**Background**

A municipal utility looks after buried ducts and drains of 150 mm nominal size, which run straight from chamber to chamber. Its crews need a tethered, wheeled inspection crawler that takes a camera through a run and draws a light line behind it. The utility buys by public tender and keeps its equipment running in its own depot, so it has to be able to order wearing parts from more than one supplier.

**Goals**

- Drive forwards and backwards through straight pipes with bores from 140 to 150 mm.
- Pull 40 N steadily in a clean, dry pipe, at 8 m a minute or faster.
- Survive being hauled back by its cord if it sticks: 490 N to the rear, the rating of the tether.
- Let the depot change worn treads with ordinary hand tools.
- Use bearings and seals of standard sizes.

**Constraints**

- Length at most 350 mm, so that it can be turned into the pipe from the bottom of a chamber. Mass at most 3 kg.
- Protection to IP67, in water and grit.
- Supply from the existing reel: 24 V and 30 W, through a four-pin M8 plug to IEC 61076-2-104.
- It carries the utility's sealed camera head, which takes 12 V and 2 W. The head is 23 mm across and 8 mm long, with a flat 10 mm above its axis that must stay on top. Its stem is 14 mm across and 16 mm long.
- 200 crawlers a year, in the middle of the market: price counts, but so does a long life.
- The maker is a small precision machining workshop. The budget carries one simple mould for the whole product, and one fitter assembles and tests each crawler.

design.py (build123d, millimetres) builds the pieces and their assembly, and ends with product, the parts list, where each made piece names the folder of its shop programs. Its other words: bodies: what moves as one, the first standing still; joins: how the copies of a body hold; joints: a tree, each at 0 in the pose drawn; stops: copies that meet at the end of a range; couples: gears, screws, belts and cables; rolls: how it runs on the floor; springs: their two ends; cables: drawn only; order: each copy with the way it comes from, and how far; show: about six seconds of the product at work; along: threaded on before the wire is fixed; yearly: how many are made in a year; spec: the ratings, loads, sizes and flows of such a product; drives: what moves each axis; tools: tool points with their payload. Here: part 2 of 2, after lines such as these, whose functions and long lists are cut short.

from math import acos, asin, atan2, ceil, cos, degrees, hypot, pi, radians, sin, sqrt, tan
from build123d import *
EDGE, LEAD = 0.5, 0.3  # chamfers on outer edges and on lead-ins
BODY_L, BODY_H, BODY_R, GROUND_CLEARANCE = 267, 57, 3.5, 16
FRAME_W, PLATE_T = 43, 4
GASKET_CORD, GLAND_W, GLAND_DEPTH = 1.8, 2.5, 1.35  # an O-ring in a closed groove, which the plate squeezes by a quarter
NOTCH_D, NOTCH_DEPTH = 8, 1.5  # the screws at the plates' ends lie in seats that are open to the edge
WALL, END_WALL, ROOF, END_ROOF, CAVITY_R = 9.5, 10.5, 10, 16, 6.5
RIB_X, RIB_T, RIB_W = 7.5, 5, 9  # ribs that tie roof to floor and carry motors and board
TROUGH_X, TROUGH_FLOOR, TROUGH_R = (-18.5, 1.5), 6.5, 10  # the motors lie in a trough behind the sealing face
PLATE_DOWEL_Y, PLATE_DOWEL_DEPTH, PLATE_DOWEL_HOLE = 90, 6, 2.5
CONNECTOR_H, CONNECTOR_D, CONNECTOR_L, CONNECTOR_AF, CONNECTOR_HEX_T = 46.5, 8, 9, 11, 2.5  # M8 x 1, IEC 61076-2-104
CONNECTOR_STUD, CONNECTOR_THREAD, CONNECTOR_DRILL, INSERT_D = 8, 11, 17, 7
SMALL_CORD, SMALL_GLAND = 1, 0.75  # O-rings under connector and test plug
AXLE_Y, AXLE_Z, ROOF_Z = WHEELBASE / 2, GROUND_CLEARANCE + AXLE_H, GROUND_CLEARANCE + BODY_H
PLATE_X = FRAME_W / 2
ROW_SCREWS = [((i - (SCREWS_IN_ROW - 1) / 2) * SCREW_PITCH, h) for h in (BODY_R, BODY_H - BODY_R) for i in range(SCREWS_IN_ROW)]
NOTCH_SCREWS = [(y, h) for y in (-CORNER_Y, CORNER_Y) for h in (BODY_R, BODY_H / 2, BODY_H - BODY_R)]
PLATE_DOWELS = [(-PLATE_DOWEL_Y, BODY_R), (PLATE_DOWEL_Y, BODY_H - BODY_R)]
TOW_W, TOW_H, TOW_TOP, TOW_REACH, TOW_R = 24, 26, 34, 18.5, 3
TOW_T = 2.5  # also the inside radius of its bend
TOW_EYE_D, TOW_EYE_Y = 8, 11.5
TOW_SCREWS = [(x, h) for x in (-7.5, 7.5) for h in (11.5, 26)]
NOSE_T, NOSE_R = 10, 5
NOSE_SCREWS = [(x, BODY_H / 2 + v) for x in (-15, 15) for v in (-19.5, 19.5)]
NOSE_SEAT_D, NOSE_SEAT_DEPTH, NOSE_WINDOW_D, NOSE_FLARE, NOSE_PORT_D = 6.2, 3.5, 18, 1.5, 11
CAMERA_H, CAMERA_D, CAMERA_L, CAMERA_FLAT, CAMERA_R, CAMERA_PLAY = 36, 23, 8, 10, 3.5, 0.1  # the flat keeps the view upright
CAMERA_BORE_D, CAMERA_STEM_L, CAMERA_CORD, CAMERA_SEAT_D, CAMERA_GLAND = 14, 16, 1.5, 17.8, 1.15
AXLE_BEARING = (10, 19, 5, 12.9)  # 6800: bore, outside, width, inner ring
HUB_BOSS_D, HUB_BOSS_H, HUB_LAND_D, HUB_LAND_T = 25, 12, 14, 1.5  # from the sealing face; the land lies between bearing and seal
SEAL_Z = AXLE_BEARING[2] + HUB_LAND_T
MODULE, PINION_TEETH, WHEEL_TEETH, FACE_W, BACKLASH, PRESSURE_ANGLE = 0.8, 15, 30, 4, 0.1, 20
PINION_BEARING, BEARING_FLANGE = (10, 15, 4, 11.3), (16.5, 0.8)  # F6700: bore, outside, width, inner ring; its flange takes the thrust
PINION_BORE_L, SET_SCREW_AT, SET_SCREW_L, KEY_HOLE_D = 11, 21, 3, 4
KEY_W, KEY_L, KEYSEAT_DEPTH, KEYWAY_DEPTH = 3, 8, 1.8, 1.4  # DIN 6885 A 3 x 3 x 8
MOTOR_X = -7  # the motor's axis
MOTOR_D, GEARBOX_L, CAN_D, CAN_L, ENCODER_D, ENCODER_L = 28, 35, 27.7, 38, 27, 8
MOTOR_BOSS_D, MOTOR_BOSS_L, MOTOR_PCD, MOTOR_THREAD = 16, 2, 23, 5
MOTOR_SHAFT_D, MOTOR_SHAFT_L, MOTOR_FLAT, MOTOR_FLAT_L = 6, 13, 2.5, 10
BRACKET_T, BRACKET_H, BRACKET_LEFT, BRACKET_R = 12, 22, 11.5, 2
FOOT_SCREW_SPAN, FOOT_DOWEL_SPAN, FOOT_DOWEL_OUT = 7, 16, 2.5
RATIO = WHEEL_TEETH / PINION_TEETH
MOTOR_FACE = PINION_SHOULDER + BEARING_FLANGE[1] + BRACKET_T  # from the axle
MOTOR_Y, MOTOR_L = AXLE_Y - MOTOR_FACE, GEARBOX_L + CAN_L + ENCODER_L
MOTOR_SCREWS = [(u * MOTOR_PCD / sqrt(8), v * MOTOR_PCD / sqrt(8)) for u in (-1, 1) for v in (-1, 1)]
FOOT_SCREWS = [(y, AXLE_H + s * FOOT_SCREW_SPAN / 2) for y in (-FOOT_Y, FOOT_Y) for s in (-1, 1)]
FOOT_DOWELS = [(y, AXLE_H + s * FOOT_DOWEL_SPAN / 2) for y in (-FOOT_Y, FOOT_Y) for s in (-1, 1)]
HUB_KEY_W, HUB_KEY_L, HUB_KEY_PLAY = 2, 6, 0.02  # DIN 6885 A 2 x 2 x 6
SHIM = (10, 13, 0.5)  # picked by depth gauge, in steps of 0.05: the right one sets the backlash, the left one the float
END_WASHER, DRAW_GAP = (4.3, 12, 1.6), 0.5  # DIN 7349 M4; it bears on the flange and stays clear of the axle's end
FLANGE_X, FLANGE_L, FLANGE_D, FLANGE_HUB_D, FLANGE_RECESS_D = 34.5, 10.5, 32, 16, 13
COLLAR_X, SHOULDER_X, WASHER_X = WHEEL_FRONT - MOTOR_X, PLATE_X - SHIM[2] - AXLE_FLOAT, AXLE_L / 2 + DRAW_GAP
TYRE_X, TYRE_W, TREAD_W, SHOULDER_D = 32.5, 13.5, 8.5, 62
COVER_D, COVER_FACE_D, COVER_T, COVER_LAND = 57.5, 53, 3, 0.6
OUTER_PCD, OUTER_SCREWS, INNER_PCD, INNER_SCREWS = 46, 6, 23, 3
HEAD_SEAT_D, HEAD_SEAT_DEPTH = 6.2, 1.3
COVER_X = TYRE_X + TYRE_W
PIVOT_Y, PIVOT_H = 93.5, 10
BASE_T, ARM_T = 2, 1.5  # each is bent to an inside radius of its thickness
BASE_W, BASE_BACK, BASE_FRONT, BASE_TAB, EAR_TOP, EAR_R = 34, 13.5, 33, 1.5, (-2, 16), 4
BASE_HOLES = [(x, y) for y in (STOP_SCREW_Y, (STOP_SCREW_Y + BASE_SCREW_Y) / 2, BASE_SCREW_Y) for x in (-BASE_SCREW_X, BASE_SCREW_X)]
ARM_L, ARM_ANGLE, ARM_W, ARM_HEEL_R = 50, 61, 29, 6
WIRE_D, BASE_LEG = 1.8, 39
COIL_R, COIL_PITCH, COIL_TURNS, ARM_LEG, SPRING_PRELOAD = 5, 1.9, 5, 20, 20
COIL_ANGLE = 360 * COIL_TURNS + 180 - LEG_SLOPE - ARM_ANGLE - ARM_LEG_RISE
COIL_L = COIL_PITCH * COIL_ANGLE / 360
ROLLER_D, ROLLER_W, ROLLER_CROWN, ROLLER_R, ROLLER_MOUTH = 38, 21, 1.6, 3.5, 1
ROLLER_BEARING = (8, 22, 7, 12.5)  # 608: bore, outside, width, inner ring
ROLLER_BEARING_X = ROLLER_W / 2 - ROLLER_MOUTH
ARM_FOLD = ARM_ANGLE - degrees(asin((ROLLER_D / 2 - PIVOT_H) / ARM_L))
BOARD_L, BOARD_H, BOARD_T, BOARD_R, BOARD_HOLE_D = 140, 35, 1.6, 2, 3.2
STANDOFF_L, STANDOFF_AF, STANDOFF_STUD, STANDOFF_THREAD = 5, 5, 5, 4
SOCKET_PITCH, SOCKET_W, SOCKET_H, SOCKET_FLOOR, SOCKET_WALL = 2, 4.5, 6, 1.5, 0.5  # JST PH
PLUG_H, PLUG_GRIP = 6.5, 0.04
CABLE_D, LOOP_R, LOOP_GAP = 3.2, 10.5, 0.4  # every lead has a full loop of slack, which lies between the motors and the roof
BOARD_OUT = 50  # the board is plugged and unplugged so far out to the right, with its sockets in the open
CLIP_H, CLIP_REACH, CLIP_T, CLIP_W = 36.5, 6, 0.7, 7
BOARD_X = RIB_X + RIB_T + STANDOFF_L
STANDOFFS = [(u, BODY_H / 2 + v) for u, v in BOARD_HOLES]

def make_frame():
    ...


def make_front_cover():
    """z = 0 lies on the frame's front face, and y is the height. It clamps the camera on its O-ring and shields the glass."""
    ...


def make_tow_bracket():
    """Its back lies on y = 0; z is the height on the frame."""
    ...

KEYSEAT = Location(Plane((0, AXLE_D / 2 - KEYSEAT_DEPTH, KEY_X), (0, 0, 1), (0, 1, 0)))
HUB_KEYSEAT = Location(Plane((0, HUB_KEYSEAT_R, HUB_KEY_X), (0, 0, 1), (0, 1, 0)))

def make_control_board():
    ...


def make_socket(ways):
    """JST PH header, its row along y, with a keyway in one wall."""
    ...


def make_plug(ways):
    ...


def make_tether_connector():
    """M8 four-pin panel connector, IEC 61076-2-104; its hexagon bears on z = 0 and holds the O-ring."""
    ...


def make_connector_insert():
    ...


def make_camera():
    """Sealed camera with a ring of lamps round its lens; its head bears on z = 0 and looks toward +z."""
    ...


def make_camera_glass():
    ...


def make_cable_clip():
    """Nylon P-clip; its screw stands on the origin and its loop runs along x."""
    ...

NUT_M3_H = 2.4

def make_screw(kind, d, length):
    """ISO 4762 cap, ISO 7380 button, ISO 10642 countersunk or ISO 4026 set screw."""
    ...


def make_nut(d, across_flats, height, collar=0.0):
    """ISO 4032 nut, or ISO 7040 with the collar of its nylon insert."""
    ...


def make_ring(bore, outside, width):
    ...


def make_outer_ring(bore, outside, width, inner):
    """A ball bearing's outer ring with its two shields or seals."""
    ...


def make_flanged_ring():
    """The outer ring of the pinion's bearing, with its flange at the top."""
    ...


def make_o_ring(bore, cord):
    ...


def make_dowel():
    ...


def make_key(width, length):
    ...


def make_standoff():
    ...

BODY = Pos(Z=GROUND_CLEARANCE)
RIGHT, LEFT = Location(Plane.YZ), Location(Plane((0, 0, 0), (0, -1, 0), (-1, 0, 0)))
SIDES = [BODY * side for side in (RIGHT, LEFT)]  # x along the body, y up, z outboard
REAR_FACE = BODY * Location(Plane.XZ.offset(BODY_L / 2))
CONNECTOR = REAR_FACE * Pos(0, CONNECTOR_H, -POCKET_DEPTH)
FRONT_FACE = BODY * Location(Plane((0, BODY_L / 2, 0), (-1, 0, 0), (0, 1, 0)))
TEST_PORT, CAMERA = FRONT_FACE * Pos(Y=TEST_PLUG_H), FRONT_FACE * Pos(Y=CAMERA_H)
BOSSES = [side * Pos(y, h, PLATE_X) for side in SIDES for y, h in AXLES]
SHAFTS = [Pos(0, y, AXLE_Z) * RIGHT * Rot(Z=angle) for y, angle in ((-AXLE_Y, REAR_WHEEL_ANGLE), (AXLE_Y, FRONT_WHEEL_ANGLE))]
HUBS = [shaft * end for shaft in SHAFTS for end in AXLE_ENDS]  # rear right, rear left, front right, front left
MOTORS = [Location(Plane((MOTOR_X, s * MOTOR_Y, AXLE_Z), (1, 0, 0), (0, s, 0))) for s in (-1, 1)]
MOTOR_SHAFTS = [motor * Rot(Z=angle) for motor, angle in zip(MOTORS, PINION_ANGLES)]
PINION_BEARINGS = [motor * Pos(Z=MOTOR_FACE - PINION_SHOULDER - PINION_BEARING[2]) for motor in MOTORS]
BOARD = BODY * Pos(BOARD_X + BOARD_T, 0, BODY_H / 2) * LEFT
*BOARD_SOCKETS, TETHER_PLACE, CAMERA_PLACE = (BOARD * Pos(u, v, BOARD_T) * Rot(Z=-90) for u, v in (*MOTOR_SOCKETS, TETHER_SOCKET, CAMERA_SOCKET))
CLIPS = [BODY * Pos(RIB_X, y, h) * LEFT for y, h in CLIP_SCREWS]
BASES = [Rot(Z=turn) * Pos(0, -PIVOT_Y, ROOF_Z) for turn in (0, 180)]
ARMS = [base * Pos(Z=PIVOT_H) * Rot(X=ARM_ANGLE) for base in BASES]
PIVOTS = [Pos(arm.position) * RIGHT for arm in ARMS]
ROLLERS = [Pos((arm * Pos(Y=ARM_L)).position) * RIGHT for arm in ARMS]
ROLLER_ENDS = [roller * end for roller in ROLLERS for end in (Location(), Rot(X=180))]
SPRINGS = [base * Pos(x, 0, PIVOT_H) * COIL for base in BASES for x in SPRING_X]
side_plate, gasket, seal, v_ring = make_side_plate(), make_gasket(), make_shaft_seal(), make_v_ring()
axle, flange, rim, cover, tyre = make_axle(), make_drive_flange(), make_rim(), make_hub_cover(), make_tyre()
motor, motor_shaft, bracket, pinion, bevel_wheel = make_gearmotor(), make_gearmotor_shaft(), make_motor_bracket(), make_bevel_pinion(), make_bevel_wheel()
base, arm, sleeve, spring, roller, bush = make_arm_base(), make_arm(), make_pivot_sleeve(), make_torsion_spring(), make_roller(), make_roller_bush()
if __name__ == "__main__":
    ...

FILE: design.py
    axle_outer, axle_inner = make_outer_ring(*AXLE_BEARING), make_ring(AXLE_BEARING[0], AXLE_BEARING[3], AXLE_BEARING[2])
    roller_outer, roller_inner = make_outer_ring(*ROLLER_BEARING), make_ring(ROLLER_BEARING[0], ROLLER_BEARING[3], ROLLER_BEARING[2])
    pinion_outer, pinion_inner = make_flanged_ring(), make_ring(PINION_BEARING[0], PINION_BEARING[3], PINION_BEARING[2])
    button_5, button_6, button_8, button_10, button_16 = (make_screw("button", 3, length) for length in (5, 6, 8, 10, 16))
    cap_8, cap_10, cap_12 = (make_screw("cap", 3, length) for length in (8, 10, 12))
    sunk_8, set_screw, end_screw = make_screw("countersunk", 3, 8), make_screw("set", 3, SET_SCREW_L), make_screw("button", 4, 16)
    pivot_bolt, roller_bolt = make_screw("button", 5, 40), make_screw("button", 5, 35)
    stop_nut, lock_nut, washer = make_nut(3, 5.5, NUT_M3_H), make_nut(5, 8, 4.7, 1.5), make_ring(*END_WASHER)
    dowel, clip, standoff = make_dowel(), make_cable_clip(), make_standoff()
    key, hub_key = make_key(KEY_W, KEY_L), make_key(HUB_KEY_W, HUB_KEY_L)
    motor_socket, motor_plug, shim = make_socket(6), make_plug(6), make_ring(*SHIM)
    assembly = Compound(children=[
        BODY * make_frame(),  # Frame-1
        *[side * Pos(Z=PLATE_X) * side_plate for side in SIDES],  # Side plate
        *[side * Pos(Z=PLATE_X - GLAND_DEPTH / 2) * gasket for side in SIDES],  # Gasket
        *[side * Pos(y, h, PLATE_X + PLATE_T) * button_10 for side in SIDES for y, h in ROW_SCREWS],  # Side screw
        *[side * Pos(y, h, PLATE_X + PLATE_T - NOTCH_DEPTH) * button_8 for side in SIDES for y, h in NOTCH_SCREWS],  # Short side screw
        *[side * Pos(y, h, PLATE_X - PLATE_DOWEL_DEPTH) * dowel for side in SIDES for y, h in PLATE_DOWELS],  # Plate dowel
        BODY * Pos(Y=-BODY_L / 2) * make_tow_bracket(),  # Tow bracket-1
        *[REAR_FACE * Pos(x, h, TOW_T) * cap_8 for x, h in TOW_SCREWS],  # Tow screw
        CONNECTOR * make_tether_connector(),  # Tether connector-1
        CONNECTOR * make_connector_insert(),  # Connector insert-1
        CONNECTOR * Pos(Z=SMALL_GLAND / 2) * make_o_ring(CONNECTOR_D, SMALL_CORD),  # Connector O-ring-1
        TEST_PORT * make_screw("button", 5, 8),  # Test plug-1
        TEST_PORT * Pos(Z=-SMALL_GLAND / 2) * make_o_ring(5, SMALL_CORD),  # Test plug O-ring-1
        CAMERA * make_camera(),  # Camera-1
        CAMERA * make_camera_glass(),  # Camera glass-1
        CAMERA * Pos(Z=-CAMERA_GLAND / 2) * make_o_ring(CAMERA_BORE_D, CAMERA_CORD),  # Camera O-ring-1
        FRONT_FACE * make_front_cover(),  # Front cover-1
        *[FRONT_FACE * Pos(x, h, NOSE_T - NOSE_SEAT_DEPTH) * cap_12 for x, h in NOSE_SCREWS],  # Front screw
        *[place * Pos(Z=SEAL_Z) * seal for place in BOSSES],  # Shaft seal
        *[place * axle_outer for place in BOSSES],  # Axle bearing outer ring
        *[place * axle_inner for place in BOSSES],  # Axle bearing inner ring
        *[place * motor for place in MOTORS],  # Gearmotor
        *[place * motor_shaft for place in MOTOR_SHAFTS],  # Gearmotor shaft
        *[place * bracket for place in MOTORS],  # Motor bracket
        *[place * Pos(x, y, BRACKET_T) * button_16 for place in MOTORS for x, y in MOTOR_SCREWS],  # Motor screw
        *[BODY * Pos(RIB_X + RIB_T, y, h) * RIGHT * cap_10 for y, h in FOOT_SCREWS],  # Bracket screw
        *[BODY * Pos(RIB_X - FOOT_DOWEL_OUT, y, h) * RIGHT * dowel for y, h in FOOT_DOWELS],  # Bracket dowel
        *[place * pinion_outer for place in PINION_BEARINGS],  # Pinion bearing outer ring
        *[place * pinion_inner for place in PINION_BEARINGS],  # Pinion bearing inner ring
        *[place * Pos(Z=MOTOR_FACE) * pinion for place in MOTOR_SHAFTS],  # Bevel pinion
        *[place * Pos(MOTOR_FLAT + SET_SCREW_L, 0, MOTOR_FACE - SET_SCREW_AT) * RIGHT * set_screw for place in MOTOR_SHAFTS],  # Set screw
        *[place * axle for place in SHAFTS],  # Axle
        *[place * Pos(Z=MOTOR_X) * bevel_wheel for place in SHAFTS],  # Bevel wheel
        *[place * KEYSEAT * key for place in SHAFTS],  # Wheel key
        *[hub * Pos(Z=PLATE_X - SHIM[2]) * shim for hub in HUBS],  # Axle shim
        *[hub * Pos(Z=PLATE_X + HUB_BOSS_H) * v_ring for hub in HUBS],  # V-ring
        *[hub * Pos(Z=FLANGE_X) * flange for hub in HUBS],  # Drive flange
        *[hub * HUB_KEYSEAT * hub_key for hub in HUBS],  # Hub key
        *[hub * Pos(Z=WASHER_X) * washer for hub in HUBS],  # End washer
        *[hub * Pos(Z=WASHER_X + END_WASHER[2]) * end_screw for hub in HUBS],  # End screw
        *[hub * Pos(Z=TYRE_X) * rim for hub in HUBS],  # Rim
        *[hub * Pos(Z=TYRE_X) * tyre for hub in HUBS],  # Tyre
        *[hub * Pos(Z=COVER_X) * cover for hub in HUBS],  # Hub cover
        *[hub * Pos(Z=COVER_X + COVER_T - HEAD_SEAT_DEPTH) * spot * button_8 for hub in HUBS for spot in PolarLocations(OUTER_PCD / 2, OUTER_SCREWS)],  # Rim screw
        *[hub * Pos(Z=COVER_X + COVER_T) * spot * sunk_8 for hub in HUBS for spot in PolarLocations(INNER_PCD / 2, INNER_SCREWS)],  # Hub screw
        *[place * base for place in BASES],  # Arm base
        *[place * Pos(x, y, BASE_T) * button_8 for place in BASES for x, y in BASE_HOLES[2:]],  # Base screw
        *[place * Pos(x, y, BASE_T) * Rot(Z=30) * stop_nut for place in BASES for x, y in BASE_HOLES[:2]],  # Stop nut
        *[place * Pos(x, y, BASE_T + NUT_M3_H) * cap_10 for place in BASES for x, y in BASE_HOLES[:2]],  # Stop screw
        *[place * arm for place in ARMS],  # Arm
        *[place * sleeve for place in PIVOTS],  # Pivot sleeve
        *[place * spring for place in SPRINGS],  # Torsion spring
        *[place * Location((0, 0, -BASE_W / 2), (180, 0, 0)) * pivot_bolt for place in PIVOTS],  # Pivot bolt
        *[place * Pos(Z=BASE_W / 2) * lock_nut for place in PIVOTS],  # Pivot nut
        *[place * roller for place in ROLLERS],  # Roller
        *[place * Pos(Z=ROLLER_BEARING_X - ROLLER_BEARING[2]) * roller_outer for place in ROLLER_ENDS],  # Roller bearing outer ring
        *[place * Pos(Z=ROLLER_BEARING_X - ROLLER_BEARING[2]) * roller_inner for place in ROLLER_ENDS],  # Roller bearing inner ring
        *[place * bush for place in ROLLER_ENDS],  # Roller bush
        *[place * Location((0, 0, -ARM_W / 2), (180, 0, 0)) * roller_bolt for place in ROLLERS],  # Roller bolt
        *[place * Pos(Z=ARM_W / 2) * lock_nut for place in ROLLERS],  # Roller nut
        *[BODY * Pos(RIB_X + RIB_T, y, h) * RIGHT * standoff for y, h in STANDOFFS],  # Standoff
        BOARD * make_control_board(),  # Control board-1
        *[BODY * Pos(BOARD_X + BOARD_T, y, h) * RIGHT * button_5 for y, h in STANDOFFS],  # Board screw
        *[place * motor_socket for place in BOARD_SOCKETS],  # Motor socket
        TETHER_PLACE * make_socket(4),  # Tether socket-1
        CAMERA_PLACE * make_socket(5),  # Camera socket-1
        *[place * Pos(Z=SOCKET_FLOOR) * motor_plug for place in BOARD_SOCKETS],  # Motor plug
        TETHER_PLACE * Pos(Z=SOCKET_FLOOR) * make_plug(4),  # Tether plug-1
        CAMERA_PLACE * Pos(Z=SOCKET_FLOOR) * make_plug(5),  # Camera plug-1
        *[place * clip for place in CLIPS],  # Cable clip
        *[place * Pos(Z=2 * CLIP_T) * button_6 for place in CLIPS],  # Clip screw
    ])


def copies(name, *numbers):
    return [f"{name}-{n}" for n in numbers]


def nth(name, k, each):
    """The copies of a piece in the k-th unit, counted from 0, that has several of them."""
    return copies(name, *range(k * each + 1, (k + 1) * each + 1))


def spot(place, x=0, y=0, z=0):
    return list((place * Pos(x, y, z)).position)


def way(place, x=0, y=0, z=1):
    return list((place * Pos(x, y, z)).position - place.position)


def put(names, direction=None, travel=30):
    step = {"put": [names] if isinstance(names, str) else names}
    return step | ({"from": list(direction), "travel": travel} if direction else {})


def made(folder, material, finish, **more):
    return {"folder": folder, "material": material, "finish": finish, **more}


def bought(name, finish="stainless steel", **more):
    return {"bought": name, "finish": finish, **more}


def thread(d, pitch, start, end, male=False):
    return {"male": male, "d": d, "pitch": pitch, "from": list(start), "to": list(end)}


ALUMINIUM, STAINLESS, SHEET_STEEL = "aluminium 6061-T6", "stainless steel 303", "stainless steel 304"
SHAFT_STEEL = "stainless steel 420"
GEARMOTOR = "DC planetary gear motor 28PA385, 24 V 0.42 A, 100:1, rated 0.52 N m at 85 rpm, ball-bearing output for 70 N, with Hall encoder and lead"
PANEL_PLUG = "M8 panel plug for the tether, 24 V DC power inlet and video pair, 4 pins, 4 A, IP67"
PIPE_CAMERA = "pipe camera head 23 mm with six dimmable LEDs, 12 V 2 W, balanced AHD video, IP68, with lead"
ENDS = ("rear", "front")
TO_RIGHT, TO_LEFT, TO_REAR, TO_FRONT, ABOVE = (1, 0, 0), (-1, 0, 0), (0, -1, 0), (0, 1, 0), (0, 0, 1)

pieces = {
    "Frame": made("frame", ALUMINIUM, "aluminium"),
    "Side plate": made("side_plate", ALUMINIUM, "aluminium"),
    "Front cover": made("front_cover", ALUMINIUM, "aluminium"),
    "Tow bracket": made("tow_bracket", SHEET_STEEL, "stainless steel"),
    "Motor bracket": made("motor_bracket", ALUMINIUM, "aluminium"),
    "Axle": made("axle", SHAFT_STEEL, "stainless steel"),
    "Drive flange": made("drive_flange", STAINLESS, "stainless steel"),
    "Rim": made("rim", ALUMINIUM, "aluminium"),
    "Hub cover": made("hub_cover", ALUMINIUM, "aluminium"),
    "Tyre": made("tyre", "rubber NR", "black rubber"),
    "Arm base": made("arm_base", SHEET_STEEL, "stainless steel"),
    "Arm": made("arm", SHEET_STEEL, "stainless steel"),
    "Pivot sleeve": made("pivot_sleeve", "phosphor bronze", "bronze"),
    "Torsion spring": made("torsion_spring", "stainless spring steel 301", "blackened steel", flexible=True),
    "Roller": made("roller", "PA6", "#dcdcbe plastic"),
    "Roller bush": made("roller_bush", STAINLESS, "stainless steel"),
    "Control board": made("control_board", "FR4", "green plastic"),
    "Gearmotor": bought(GEARMOTOR, "zinc steel", grams=180, threads=[thread(3, 0.5, (x, y, 0), (x, y, -MOTOR_THREAD)) for x, y in MOTOR_SCREWS]),
    "Gearmotor shaft": bought(GEARMOTOR, "steel", grams=4),
    "Bevel pinion": bought(f"straight bevel gear, module {MODULE}, {PINION_TEETH} teeth, hardened, bore 6, ground hub 10", "blackened steel", material="steel C45",
                           threads=[thread(3, 0.5, (PINION_BEARING[0] / 2, 0, -SET_SCREW_AT), (MOTOR_SHAFT_D / 2, 0, -SET_SCREW_AT))]),
    "Bevel wheel": bought(f"straight bevel gear, module {MODULE}, {WHEEL_TEETH} teeth, hardened, bore 10 with keyway", "blackened steel", material="steel C45"),
    "Wheel key": bought("parallel key DIN 6885 A 3x3x8", "steel", material="steel C45"),
    "Hub key": bought("parallel key DIN 6885 A 2x2x6", material="stainless steel 316"),
    "End washer": bought("heavy washer DIN 7349 M4, 4.3x12x1.6, 200 HV", material=SHEET_STEEL),
    "Pinion bearing outer ring": bought("flanged ball bearing F6700ZZ 10x15x4", "steel", material="bearing steel 100Cr6", grams=1.4),
    "Pinion bearing inner ring": bought("flanged ball bearing F6700ZZ 10x15x4", "steel", material="bearing steel 100Cr6", grams=0.7),
    "Axle bearing outer ring": bought("BEARING 6800", "steel"),
    "Axle bearing inner ring": bought("BEARING 6800", "steel"),
    "Roller bearing outer ring": bought("BEARING 608", material="stainless steel 420"),  # S608-2RS: 440C rings and rubber seals
    "Roller bearing inner ring": bought("BEARING 608", material="stainless steel 420"),
    "Axle shim": bought("shim ring 10x13x0.5", material=SHEET_STEEL),
    "Shaft seal": bought("radial shaft seal 10x16x4 NBR", "black rubber", material="rubber NBR", grams=1),
    "V-ring": bought("V-ring seal VA-16 NBR", "black rubber", material="rubber NBR"),
    "Gasket": bought("O-ring 180x1.8 NBR 70", "black rubber", material="rubber NBR"),
    "Camera": bought(PIPE_CAMERA, material=SHEET_STEEL, grams=24),
    "Camera glass": bought(PIPE_CAMERA, "clear", material="glass", grams=1),
    "Camera O-ring": bought("ORING 14x1.5", "black rubber", material="rubber NBR"),
    "Connector O-ring": bought("ORING 8x1", "black rubber", material="rubber NBR"),
    "Test plug O-ring": bought("ORING 5x1", "black rubber", material="rubber NBR"),
    "Tether connector": bought(PANEL_PLUG, "nickel", material="brass C360", grams=7,  # its nose has an M8 x 1 thread too, for the tether's nut
                               threads=[thread(CONNECTOR_D, 1, (0, 0, 0), (0, 0, -CONNECTOR_STUD), male=True)]),
    "Connector insert": bought(PANEL_PLUG, "black plastic", material="PA6", grams=1),
    "Motor socket": bought("JST PH header B6B-PH-K, 6 ways, 2 A", "white plastic", material="PA6", grams=0.4),
    "Tether socket": bought("JST PH header B4B-PH-K, 4 ways, 2 A", "white plastic", material="PA6", grams=0.3),
    "Camera socket": bought("JST PH header B5B-PH-K, 5 ways, 2 A", "white plastic", material="PA6", grams=0.3),
    "Camera plug": bought("JST PH plug PHR-5, 5 ways, 2 A", "white plastic", material="PA6", grams=0.3),
    "Motor plug": bought("JST PH plug PHR-6, 6 ways, 2 A", "white plastic", material="PA6", grams=0.4),
    "Tether plug": bought("JST PH plug PHR-4, 4 ways, 2 A", "white plastic", material="PA6", grams=0.3),
    "Cable clip": bought("nylon P-clip 3.2", "white plastic", material="PA6", grams=0.3),
    "Standoff": bought("hexagon standoff M3x5 male-female", "brass", material="brass C360",
                       threads=[thread(3, 0.5, (0, 0, 0), (0, 0, -STANDOFF_STUD), male=True), thread(3, 0.5, (0, 0, STANDOFF_L), (0, 0, STANDOFF_L - STANDOFF_THREAD))]),
    **{name: bought(size) for name, size in {
        "Side screw": "ISO7380 M3x10", "Short side screw": "ISO7380 M3x8", "Rim screw": "ISO7380 M3x8", "Base screw": "ISO7380 M3x8",
        "Board screw": "ISO7380 M3x5", "Clip screw": "ISO7380 M3x6",
        "End screw": "ISO7380 M4x16", "Test plug": "ISO7380 M5x8", "Pivot bolt": "ISO7380 M5x40", "Roller bolt": "ISO7380 M5x35",
        "Tow screw": "ISO4762 M3x8", "Bracket screw": "ISO4762 M3x10", "Stop screw": "ISO4762 M3x10", "Front screw": "ISO4762 M3x12",
        "Hub screw": "ISO10642 M3x8", "Motor screw": "ISO7380 M3x16", "Set screw": "ISO4026 M3x3",
        "Stop nut": "ISO4032 M3", "Pivot nut": "ISO7040 M5", "Roller nut": "ISO7040 M5",
        "Plate dowel": "ISO2338 3x8", "Bracket dowel": "ISO2338 3x8"}.items()},
}

# Which bosses carry the rear and the front axle
AXLE_BOSSES = [(1, 4), (2, 3)]

# Each drive: the gearmotor's rated 0.52 N m x 2 x 0.93, less 0.06 N m for the seals, is 0.9 N m at 42.5 rpm: 49 N of pull for both, at 0.165 m/s.
# At the bridge's limit of 0.5 A, about a fifth of the stall current, it gives 0.645 N m and the axle 1.14, just short of the 1.2 or so at which the tyres slip.
# At peak torque the teeth push with 118 N: the pinion's own bearing then carries 162 N of its 435, and the gearmotor's shaft 44 N of its 70.
# There is no brake: turned backward, the gearing holds about 38 N, more than the crawler weighs, and yet lets the tow cord pull it out.
# Each wheel's seat: the end screw, at 2 N m, draws the flange onto its dry taper with 2.5 kN. That gives 57 MPa on 200 mm2, and holds 6 N m by friction
# (0.12) without lash; the key alone would carry the peak at 70 MPa. The washer bears with 40 MPa, and the taper holds by itself if the screw settles.
# The screw has 10 mm of free length, and stretches by 0.02.
bodies, joints, joins, couples, stops, springs, drives = {"frame": ["Frame-1"]}, [], [], [], [], [], []
for k, end in enumerate(ENDS):
    n = k + 1
    bodies[f"{end} axle"] = [f"Axle-{n}", f"Bevel wheel-{n}", f"Wheel key-{n}", *copies("Axle bearing inner ring", *AXLE_BOSSES[k]),
                             *[c for name in ("Axle shim", "V-ring", "Drive flange", "Hub key", "End washer", "End screw", "Rim", "Tyre", "Hub cover") for c in nth(name, k, 2)],
                             *nth("Rim screw", k, 2 * OUTER_SCREWS), *nth("Hub screw", k, 2 * INNER_SCREWS)]
    bodies[f"{end} pinion"] = [f"Gearmotor shaft-{n}", f"Bevel pinion-{n}", f"Set screw-{n}", f"Pinion bearing inner ring-{n}"]
    bodies[f"{end} arm"] = [f"Arm-{n}", f"Roller bolt-{n}", f"Roller nut-{n}", *nth("Roller bush", k, 2), *nth("Roller bearing inner ring", k, 2)]
    bodies[f"{end} roller"] = [f"Roller-{n}", *nth("Roller bearing outer ring", k, 2)]
    joints += [
        {"name": f"{end} axle", "type": "hinge", "on": "frame", "moves": f"{end} axle", "at": spot(SHAFTS[k]), "axis": TO_LEFT},
        {"name": f"{end} pinion", "type": "hinge", "on": "frame", "moves": f"{end} pinion", "at": spot(MOTORS[k]), "axis": way(MOTORS[k])},
        {"name": f"{end} arm", "type": "hinge", "on": "frame", "moves": f"{end} arm", "at": spot(ARMS[k]), "axis": way(BASES[k], -1, 0, 0), "range": [0, ARM_FOLD]},
        {"name": f"{end} roller", "type": "hinge", "on": f"{end} arm", "moves": f"{end} roller", "at": spot(ROLLERS[k]), "axis": TO_RIGHT},
    ]
    couples.append({"follows": f"{end} pinion", "drive": f"{end} axle", "ratio": RATIO, "between": [f"Bevel pinion-{n}", f"Bevel wheel-{n}"]})
    drives.append({"joint": f"{end} axle", "by": [f"Gearmotor-{n}", f"Gearmotor shaft-{n}"], "rated": 0.9, "peak": 1.14, "speed": 255, "brake": False})
    stops += [{"joint": f"{end} arm", "at": 0, "between": [f"Arm-{n}", f"Stop screw-{2 * n}"]},
              {"joint": f"{end} arm", "at": ARM_FOLD, "between": [f"Roller-{n}", "Frame-1"]}]
    joins += [[f"Pinion bearing outer ring-{n}", f"Motor bracket-{n}", "press"],
              *[[c, f"Roller-{n}", how] for c in nth("Roller bearing outer ring", k, 2) for how in ("press", "snap")],
              [f"Motor socket-{n}", "Control board-1", "solder"],
              [f"Motor plug-{n}", f"Motor socket-{n}", "press"]]  # JST PH plugs hold by a friction lock
for k, place in enumerate(SPRINGS):
    n, tip = k + 1, Rot(Z=COIL_ANGLE) * Pos(COIL_R, ARM_LEG, COIL_L)
    springs.append({"copy": f"Torsion spring-{n}", "from": ["frame", spot(place, COIL_R, -BASE_LEG)], "to": [f"{ENDS[k // 2]} arm", spot(place * tip)]})
    joins += [[f"Plate dowel-{n}", "Frame-1", "press"], [f"Bracket dowel-{n}", "Frame-1", "press"],
              *[[f"{name}-{n}", f"Side plate-{k // 2 + 1}", "press"] for name in ("Shaft seal", "Axle bearing outer ring")],
              [f"V-ring-{n}", f"Drive flange-{n}", "press"]]
joins += [["Connector insert-1", "Tether connector-1", "press"], ["Camera glass-1", "Camera-1", "glue"]]
for name in ("Tether", "Camera"):
    joins += [[f"{name} socket-1", "Control board-1", "solder"], [f"{name} plug-1", f"{name} socket-1", "press"]]


def side_steps(k):
    """A side plate takes its two bearings, and is then screwed to the frame over its O-ring."""
    out, inward = way(SIDES[k]), way(SIDES[k], z=-1)
    bearings = [put([f"Axle bearing outer ring-{n}", f"Axle bearing inner ring-{n}"], inward) for n in (2 * k + 1, 2 * k + 2)]
    return [{"group": f"side {k + 1}", "steps": [put(f"Side plate-{k + 1}"), *bearings]},
            put(f"Gasket-{k + 1}", out, 40), put(f"@side {k + 1}", out, 40), put(nth("Side screw", k, len(ROW_SCREWS)), out),
            put(nth("Short side screw", k, len(NOTCH_SCREWS)), out)]


def motor_steps(k):
    """The pinion is pushed home on its bearing, and its set screw then tightened through the bracket. The unit is lifted over the sill, lowered, and pushed onto its dowels."""
    n, ahead, behind = k + 1, way(MOTORS[k]), way(MOTORS[k], z=-1)
    return [{"group": f"pinion {n}", "steps": [put(f"Bevel pinion-{n}"), put([f"Pinion bearing outer ring-{n}", f"Pinion bearing inner ring-{n}"], behind),
                                               put(f"Set screw-{n}", way(MOTOR_SHAFTS[k], 1, 0, 0), 8)]},
            {"group": f"motor {n}", "steps": [put([f"Gearmotor-{n}", f"Gearmotor shaft-{n}"]), put(f"Motor bracket-{n}", ahead), put(nth("Motor screw", k, 4), ahead),
                                              put(f"@pinion {n}", ahead)]},
            {"put": [f"@motor {n}"], "path": [[-FOOT_DOWEL_OUT - EDGE, 0, 0], [0, 0, WALL - TROUGH_FLOOR], [-50, 0, 0]]}, put(nth("Bracket screw", k, 2), TO_RIGHT)]

def axle_steps(k):
    """Pushed home on the right bearing, the axle has the tightest mesh that it can reach; this is checked with the left side open and the seals still out."""
    n = k + 1
    return [{"group": f"axle {n}", "steps": [put(f"Axle-{n}"), put(f"Wheel key-{n}", way(SHAFTS[k], 0, 1, 0)), put(f"Bevel wheel-{n}", TO_LEFT, 40),
                                             put(f"Axle shim-{2 * n - 1}", TO_RIGHT), put(f"Axle shim-{2 * n}", TO_LEFT)]},
            put(f"@axle {n}", TO_LEFT, 80)]


def wheel_steps(k):
    n, out = k + 1, way(HUBS[k])
    return [{"group": f"flange {n}", "steps": [put(f"Drive flange-{n}"), put(f"V-ring-{n}", way(HUBS[k], z=-1))]},
            {"group": f"end screw {n}", "steps": [put(f"End screw-{n}"), put(f"End washer-{n}", way(HUBS[k], z=-1))]},
            put(f"Hub key-{n}", way(HUBS[k], 0, 1, 0)), put(f"@flange {n}", out), put(f"@end screw {n}", out),
            {"group": f"wheel {n}", "steps": [put(f"Rim-{n}"), put(f"Tyre-{n}", out), put(f"Hub cover-{n}", out), put(nth("Rim screw", k, OUTER_SCREWS), out)]},
            put(f"@wheel {n}", out), put(nth("Hub screw", k, INNER_SCREWS), out)]


def arm_steps(k):
    n, along, open_side = k + 1, way(ARMS[k], 0, 1, 0), way(ARMS[k], z=-1)
    bearings = [step for m, out in ((2 * n - 1, TO_RIGHT), (2 * n, TO_LEFT))
                for step in (put([f"Roller bearing outer ring-{m}", f"Roller bearing inner ring-{m}"], out), put(f"Roller bush-{m}", out))]
    stop_screws = [{"group": f"stop {m}", "steps": [put(f"Stop screw-{m}"), put(f"Stop nut-{m}", (0, 0, -1))]} for m in (2 * n - 1, 2 * n)]
    return [put(f"Arm base-{n}", ABOVE), put(nth("Base screw", k, 4), ABOVE), *stop_screws, *[put("@" + s["group"], ABOVE) for s in stop_screws],
            {"group": f"roller {n}", "steps": [put(f"Roller-{n}"), *bearings]},
            {"group": f"arm {n}", "steps": [put(f"Arm-{n}"), *[put(c, open_side) for c in nth("Torsion spring", k, 2)], put(f"Pivot sleeve-{n}", TO_RIGHT, 40),
                                            put(f"@roller {n}", along), put(f"Roller bolt-{n}", TO_LEFT, 45), put(f"Roller nut-{n}", TO_RIGHT)]},
            put(f"@arm {n}", ABOVE), put(f"Pivot bolt-{n}", TO_LEFT, 45), put(f"Pivot nut-{n}", TO_RIGHT)]


# Every screw without a lock nut goes in with medium threadlocker, except the test plug. Gears and O-rings are greased,
# and the room between each shaft seal and its V-ring is packed with grease.
# The connector's four crimped cores pass its hole first, and are then clicked into their plug
order = [
    put("Frame-1"), put(nth("Plate dowel", 0, 2), TO_RIGHT), put(nth("Plate dowel", 1, 2), TO_LEFT), put(nth("Bracket dowel", 0, 4), TO_LEFT, 40),
    {"group": "connector", "steps": [put(["Tether connector-1", "Connector insert-1"]), put("Connector O-ring-1", TO_FRONT)]}, put("@connector", TO_REAR),
    put("Test plug O-ring-1", TO_FRONT), put("Test plug-1", TO_FRONT),
    {"group": "camera", "steps": [put(["Camera-1", "Camera glass-1"]), put("Camera O-ring-1", TO_REAR)]}, put("@camera", TO_FRONT),
    put("Front cover-1", TO_FRONT), put(nth("Front screw", 0, 4), TO_FRONT),
    *motor_steps(0), *motor_steps(1),
    # The four leads are led through the middle window and plugged to the board outside the frame; only then is it set on its standoffs.
    # Their slack is drawn back from the left, laid in loops, and the two long ones clipped.
    put(nth("Standoff", 0, 4), TO_RIGHT),
    {"group": "board", "steps": [put("Control board-1"), put([*nth("Motor socket", 0, 2), "Tether socket-1", "Camera socket-1"], TO_LEFT),
                                 put([*nth("Motor plug", 0, 2), "Tether plug-1", "Camera plug-1"], TO_LEFT, PLUG_H)]},
    put("@board", TO_RIGHT, BOARD_OUT), put(nth("Board screw", 0, 4), TO_RIGHT),
    put(nth("Cable clip", 0, 2), TO_LEFT, 40), put(nth("Clip screw", 0, 2), TO_LEFT, 40),
    *side_steps(0), *axle_steps(0), *axle_steps(1), *side_steps(1),
    put(nth("Shaft seal", 0, 2), TO_RIGHT), put(nth("Shaft seal", 1, 2), TO_LEFT),
    *[step for k in range(4) for step in wheel_steps(k)],
    *arm_steps(0), *arm_steps(1),
    put("Tow bracket-1", TO_REAR), put(nth("Tow screw", 0, 4), TO_REAR),
]

# Supply rails and what hangs on them:
#   24 V, 1.25 A   from the reel, through the tether, the M8 connector and the tether lead to J1; fuse F1, chokes L2 and L3, series diode D1.
#                  It feeds the H-bridges U4 (rear motor, J2) and U5 (front motor, J3), each limited to 0.5 A, and converter U1.
#                  The latching stop button at the reel breaks this rail, and with it both drives.
#                  Towed or running downhill, the motors charge this rail: at 26.5 V comparator U7 makes both bridges short them (gates U8),
#                  with or without the tether's supply and whatever the controller does. Suppressor D2 clamps spikes from 29 V.
#   12 V, 0.3 A    from converter U1, for the camera with its lamps (J4) and regulator U2.
#   3.3 V, 0.06 A  from regulator U2, for controller U3, modem U6, U7, U8, tilt sensor U9 and both Hall encoders.
# Tether lead, 4 x AWG 24: 24 V and 0 V, on which U6 also carries the commands, and the video pair. Reel, tether and hand controller are not part of the crawler.
# Camera lead, 5 x AWG 28: 12 V, 0 V, lamp dimming and the video pair. Each motor lead, 6 x AWG 26: two motor poles, 3.3 V, 0 V, encoder A and B.
# The controller is to short the motors when it misses the signal for 0.5 s, or when an encoder stands still under power for 2 s.
# With the board drawn out, a motor lead needs 80 of its 108 mm, and the other two 90 of the 112 that lie beyond their clips.
PLUG_TOP = SOCKET_FLOOR + PLUG_H
LOOP_Z = ROOF_Z - ROOF - CABLE_D / 2 - LOOP_GAP  # each loop starts under the roof and sinks to its plug, so that it passes under itself


def bend(start, heading, toward, angle, drop=0.0):
    """Points and headings along a bend in a lead, after its start; it sinks by so much on the way."""
    heading, toward, down, turn, steps = Vector(heading), Vector(toward), Vector(0, 0, -drop), radians(angle), ceil(angle / 30)
    points = []
    for k in range(1, steps + 1):
        a, share = turn * k / steps, pi * k / steps
        points.append((Vector(start) + (heading * sin(a) + toward * (1 - cos(a))) * LOOP_R + down * ((1 - cos(share)) / 2),
                       ((heading * cos(a) + toward * sin(a)) * LOOP_R + down * (pi * sin(share) / (2 * turn))).normalized()))
    return points


def motor_lead(k):
    """Up out of the encoder cap, along the roof past its socket, round to the left, and across into the board."""
    out, (x, y, _), end = way(MOTORS[k])[1], spot(MOTORS[k], z=ENCODER_L / 2 - MOTOR_L), spot(BOARD_SOCKETS[k], z=PLUG_TOP)
    start, centre = (x, y, AXLE_Z + ENCODER_D / 2), Vector(x, end[1] + out * LOOP_R, LOOP_Z)
    slant = asin(LOOP_R / abs(centre.Y - y))
    heading, left = Vector(sin(slant), out * cos(slant), 0), Vector(-cos(slant), out * sin(slant), 0)
    entry = centre - left * LOOP_R
    return [(start, ABOVE), *bend(start, ABOVE, heading, 90), (entry, heading),
            *bend(entry, heading, left, 270 + degrees(slant), LOOP_Z - end[2]), (end, TO_RIGHT)]


def end_lead(start, clip, socket, inward):
    """From an end wall through its clip, above the gears, once round to the left, and across into the board."""
    end = spot(socket, z=PLUG_TOP)
    held = [(spot(clip, s * inward[1] * CLIP_W / 2, CLIP_REACH, CABLE_D / 2 + CLIP_T), inward) for s in (1, -1)]
    over = acos((end[0] - MOTOR_X) / (2 * LOOP_R))
    entry = (MOTOR_X + LOOP_R, end[1] - inward[1] * LOOP_R * (1 + 2 * sin(over)), LOOP_Z)
    loop = bend(entry, inward, TO_LEFT, 270, LOOP_Z - end[2] + 2 * LOOP_GAP)
    loop += bend(loop[-1][0], TO_RIGHT, inward, 90 + degrees(over))
    return [(start, inward), *held, (entry, inward), *loop, *bend(*loop[-1], (cos(over), inward[1] * sin(over), 0), 90 + degrees(over), -2 * LOOP_GAP)]


leads = [(end_lead(spot(CONNECTOR, z=-CONNECTOR_STUD), CLIPS[0], TETHER_PLACE, TO_FRONT), "black rubber"),
         (end_lead(spot(CAMERA, z=-CAMERA_STEM_L), CLIPS[1], CAMERA_PLACE, TO_REAR), "black rubber"), (motor_lead(0), "red plastic"), (motor_lead(1), "red plastic")]
cables = [{"d": CABLE_D, "finish": finish, "through": [["frame", list(point), list(heading)] for point, heading in lead]} for lead, finish in leads]

BORE_D, RUN = 150, 300
CROWN_Z = BORE_D / 2 + sqrt((BORE_D / 2) ** 2 - (TYRE_X + TREAD_W) ** 2)
PIPE_FOLD = ARM_ANGLE - degrees(asin((CROWN_Z - ROLLER_D / 2 - ROOF_Z - PIVOT_H) / ARM_L))
ROLLER_SPIN = degrees(2 * RUN / ROLLER_D)

product = {
    "name": "Wheeled pipe inspection crawler",
    "yearly": 200,
    "pieces": pieces,
    "bodies": bodies,
    "joins": joins,
    "joints": joints,
    "stops": stops,
    "couples": couples,
    "springs": springs,
    "drives": drives,
    "tools": [{"on": "Camera-1", "at": spot(CAMERA, z=CAMERA_L), "payload_kg": 0}],  # it looks and tows, and carries nothing else
    "rolls": {"along": TO_FRONT, "wheels": [["rear axle", "Tyre-1", "Tyre-2"], ["front axle", "Tyre-3", "Tyre-4"]]},
    "cables": cables,
    "order": order,
    "show": [
        {"move": {"rear arm": ARM_FOLD, "front arm": ARM_FOLD}, "seconds": 1},
        {"move": {"rear arm": PIPE_FOLD, "front arm": PIPE_FOLD}, "seconds": 0.6},
        {"move": {"roll": RUN, "rear roller": ROLLER_SPIN, "front roller": ROLLER_SPIN}, "seconds": 2, "steady": True},
        {"move": {"roll": 0, "rear roller": 0, "front roller": 0}, "seconds": 2, "steady": True},
        {"move": {"rear arm": 0, "front arm": 0}, "seconds": 0.6},
    ],
    "spec": {
        "grams": 2500,
        "volts": 24, "watts": 30, "ip": 67,
        "loads": [{"on": "Tow bracket-1", "newtons": 490, "way": TO_REAR, "at": [0, -BODY_L / 2 - TOW_EYE_Y - TOW_EYE_D / 2, GROUND_CLEARANCE + TOW_TOP - TOW_T / 2]},
                  *[{"joint": drive["joint"], "newton_metres": drive["peak"]} for drive in drives]],
    },
}
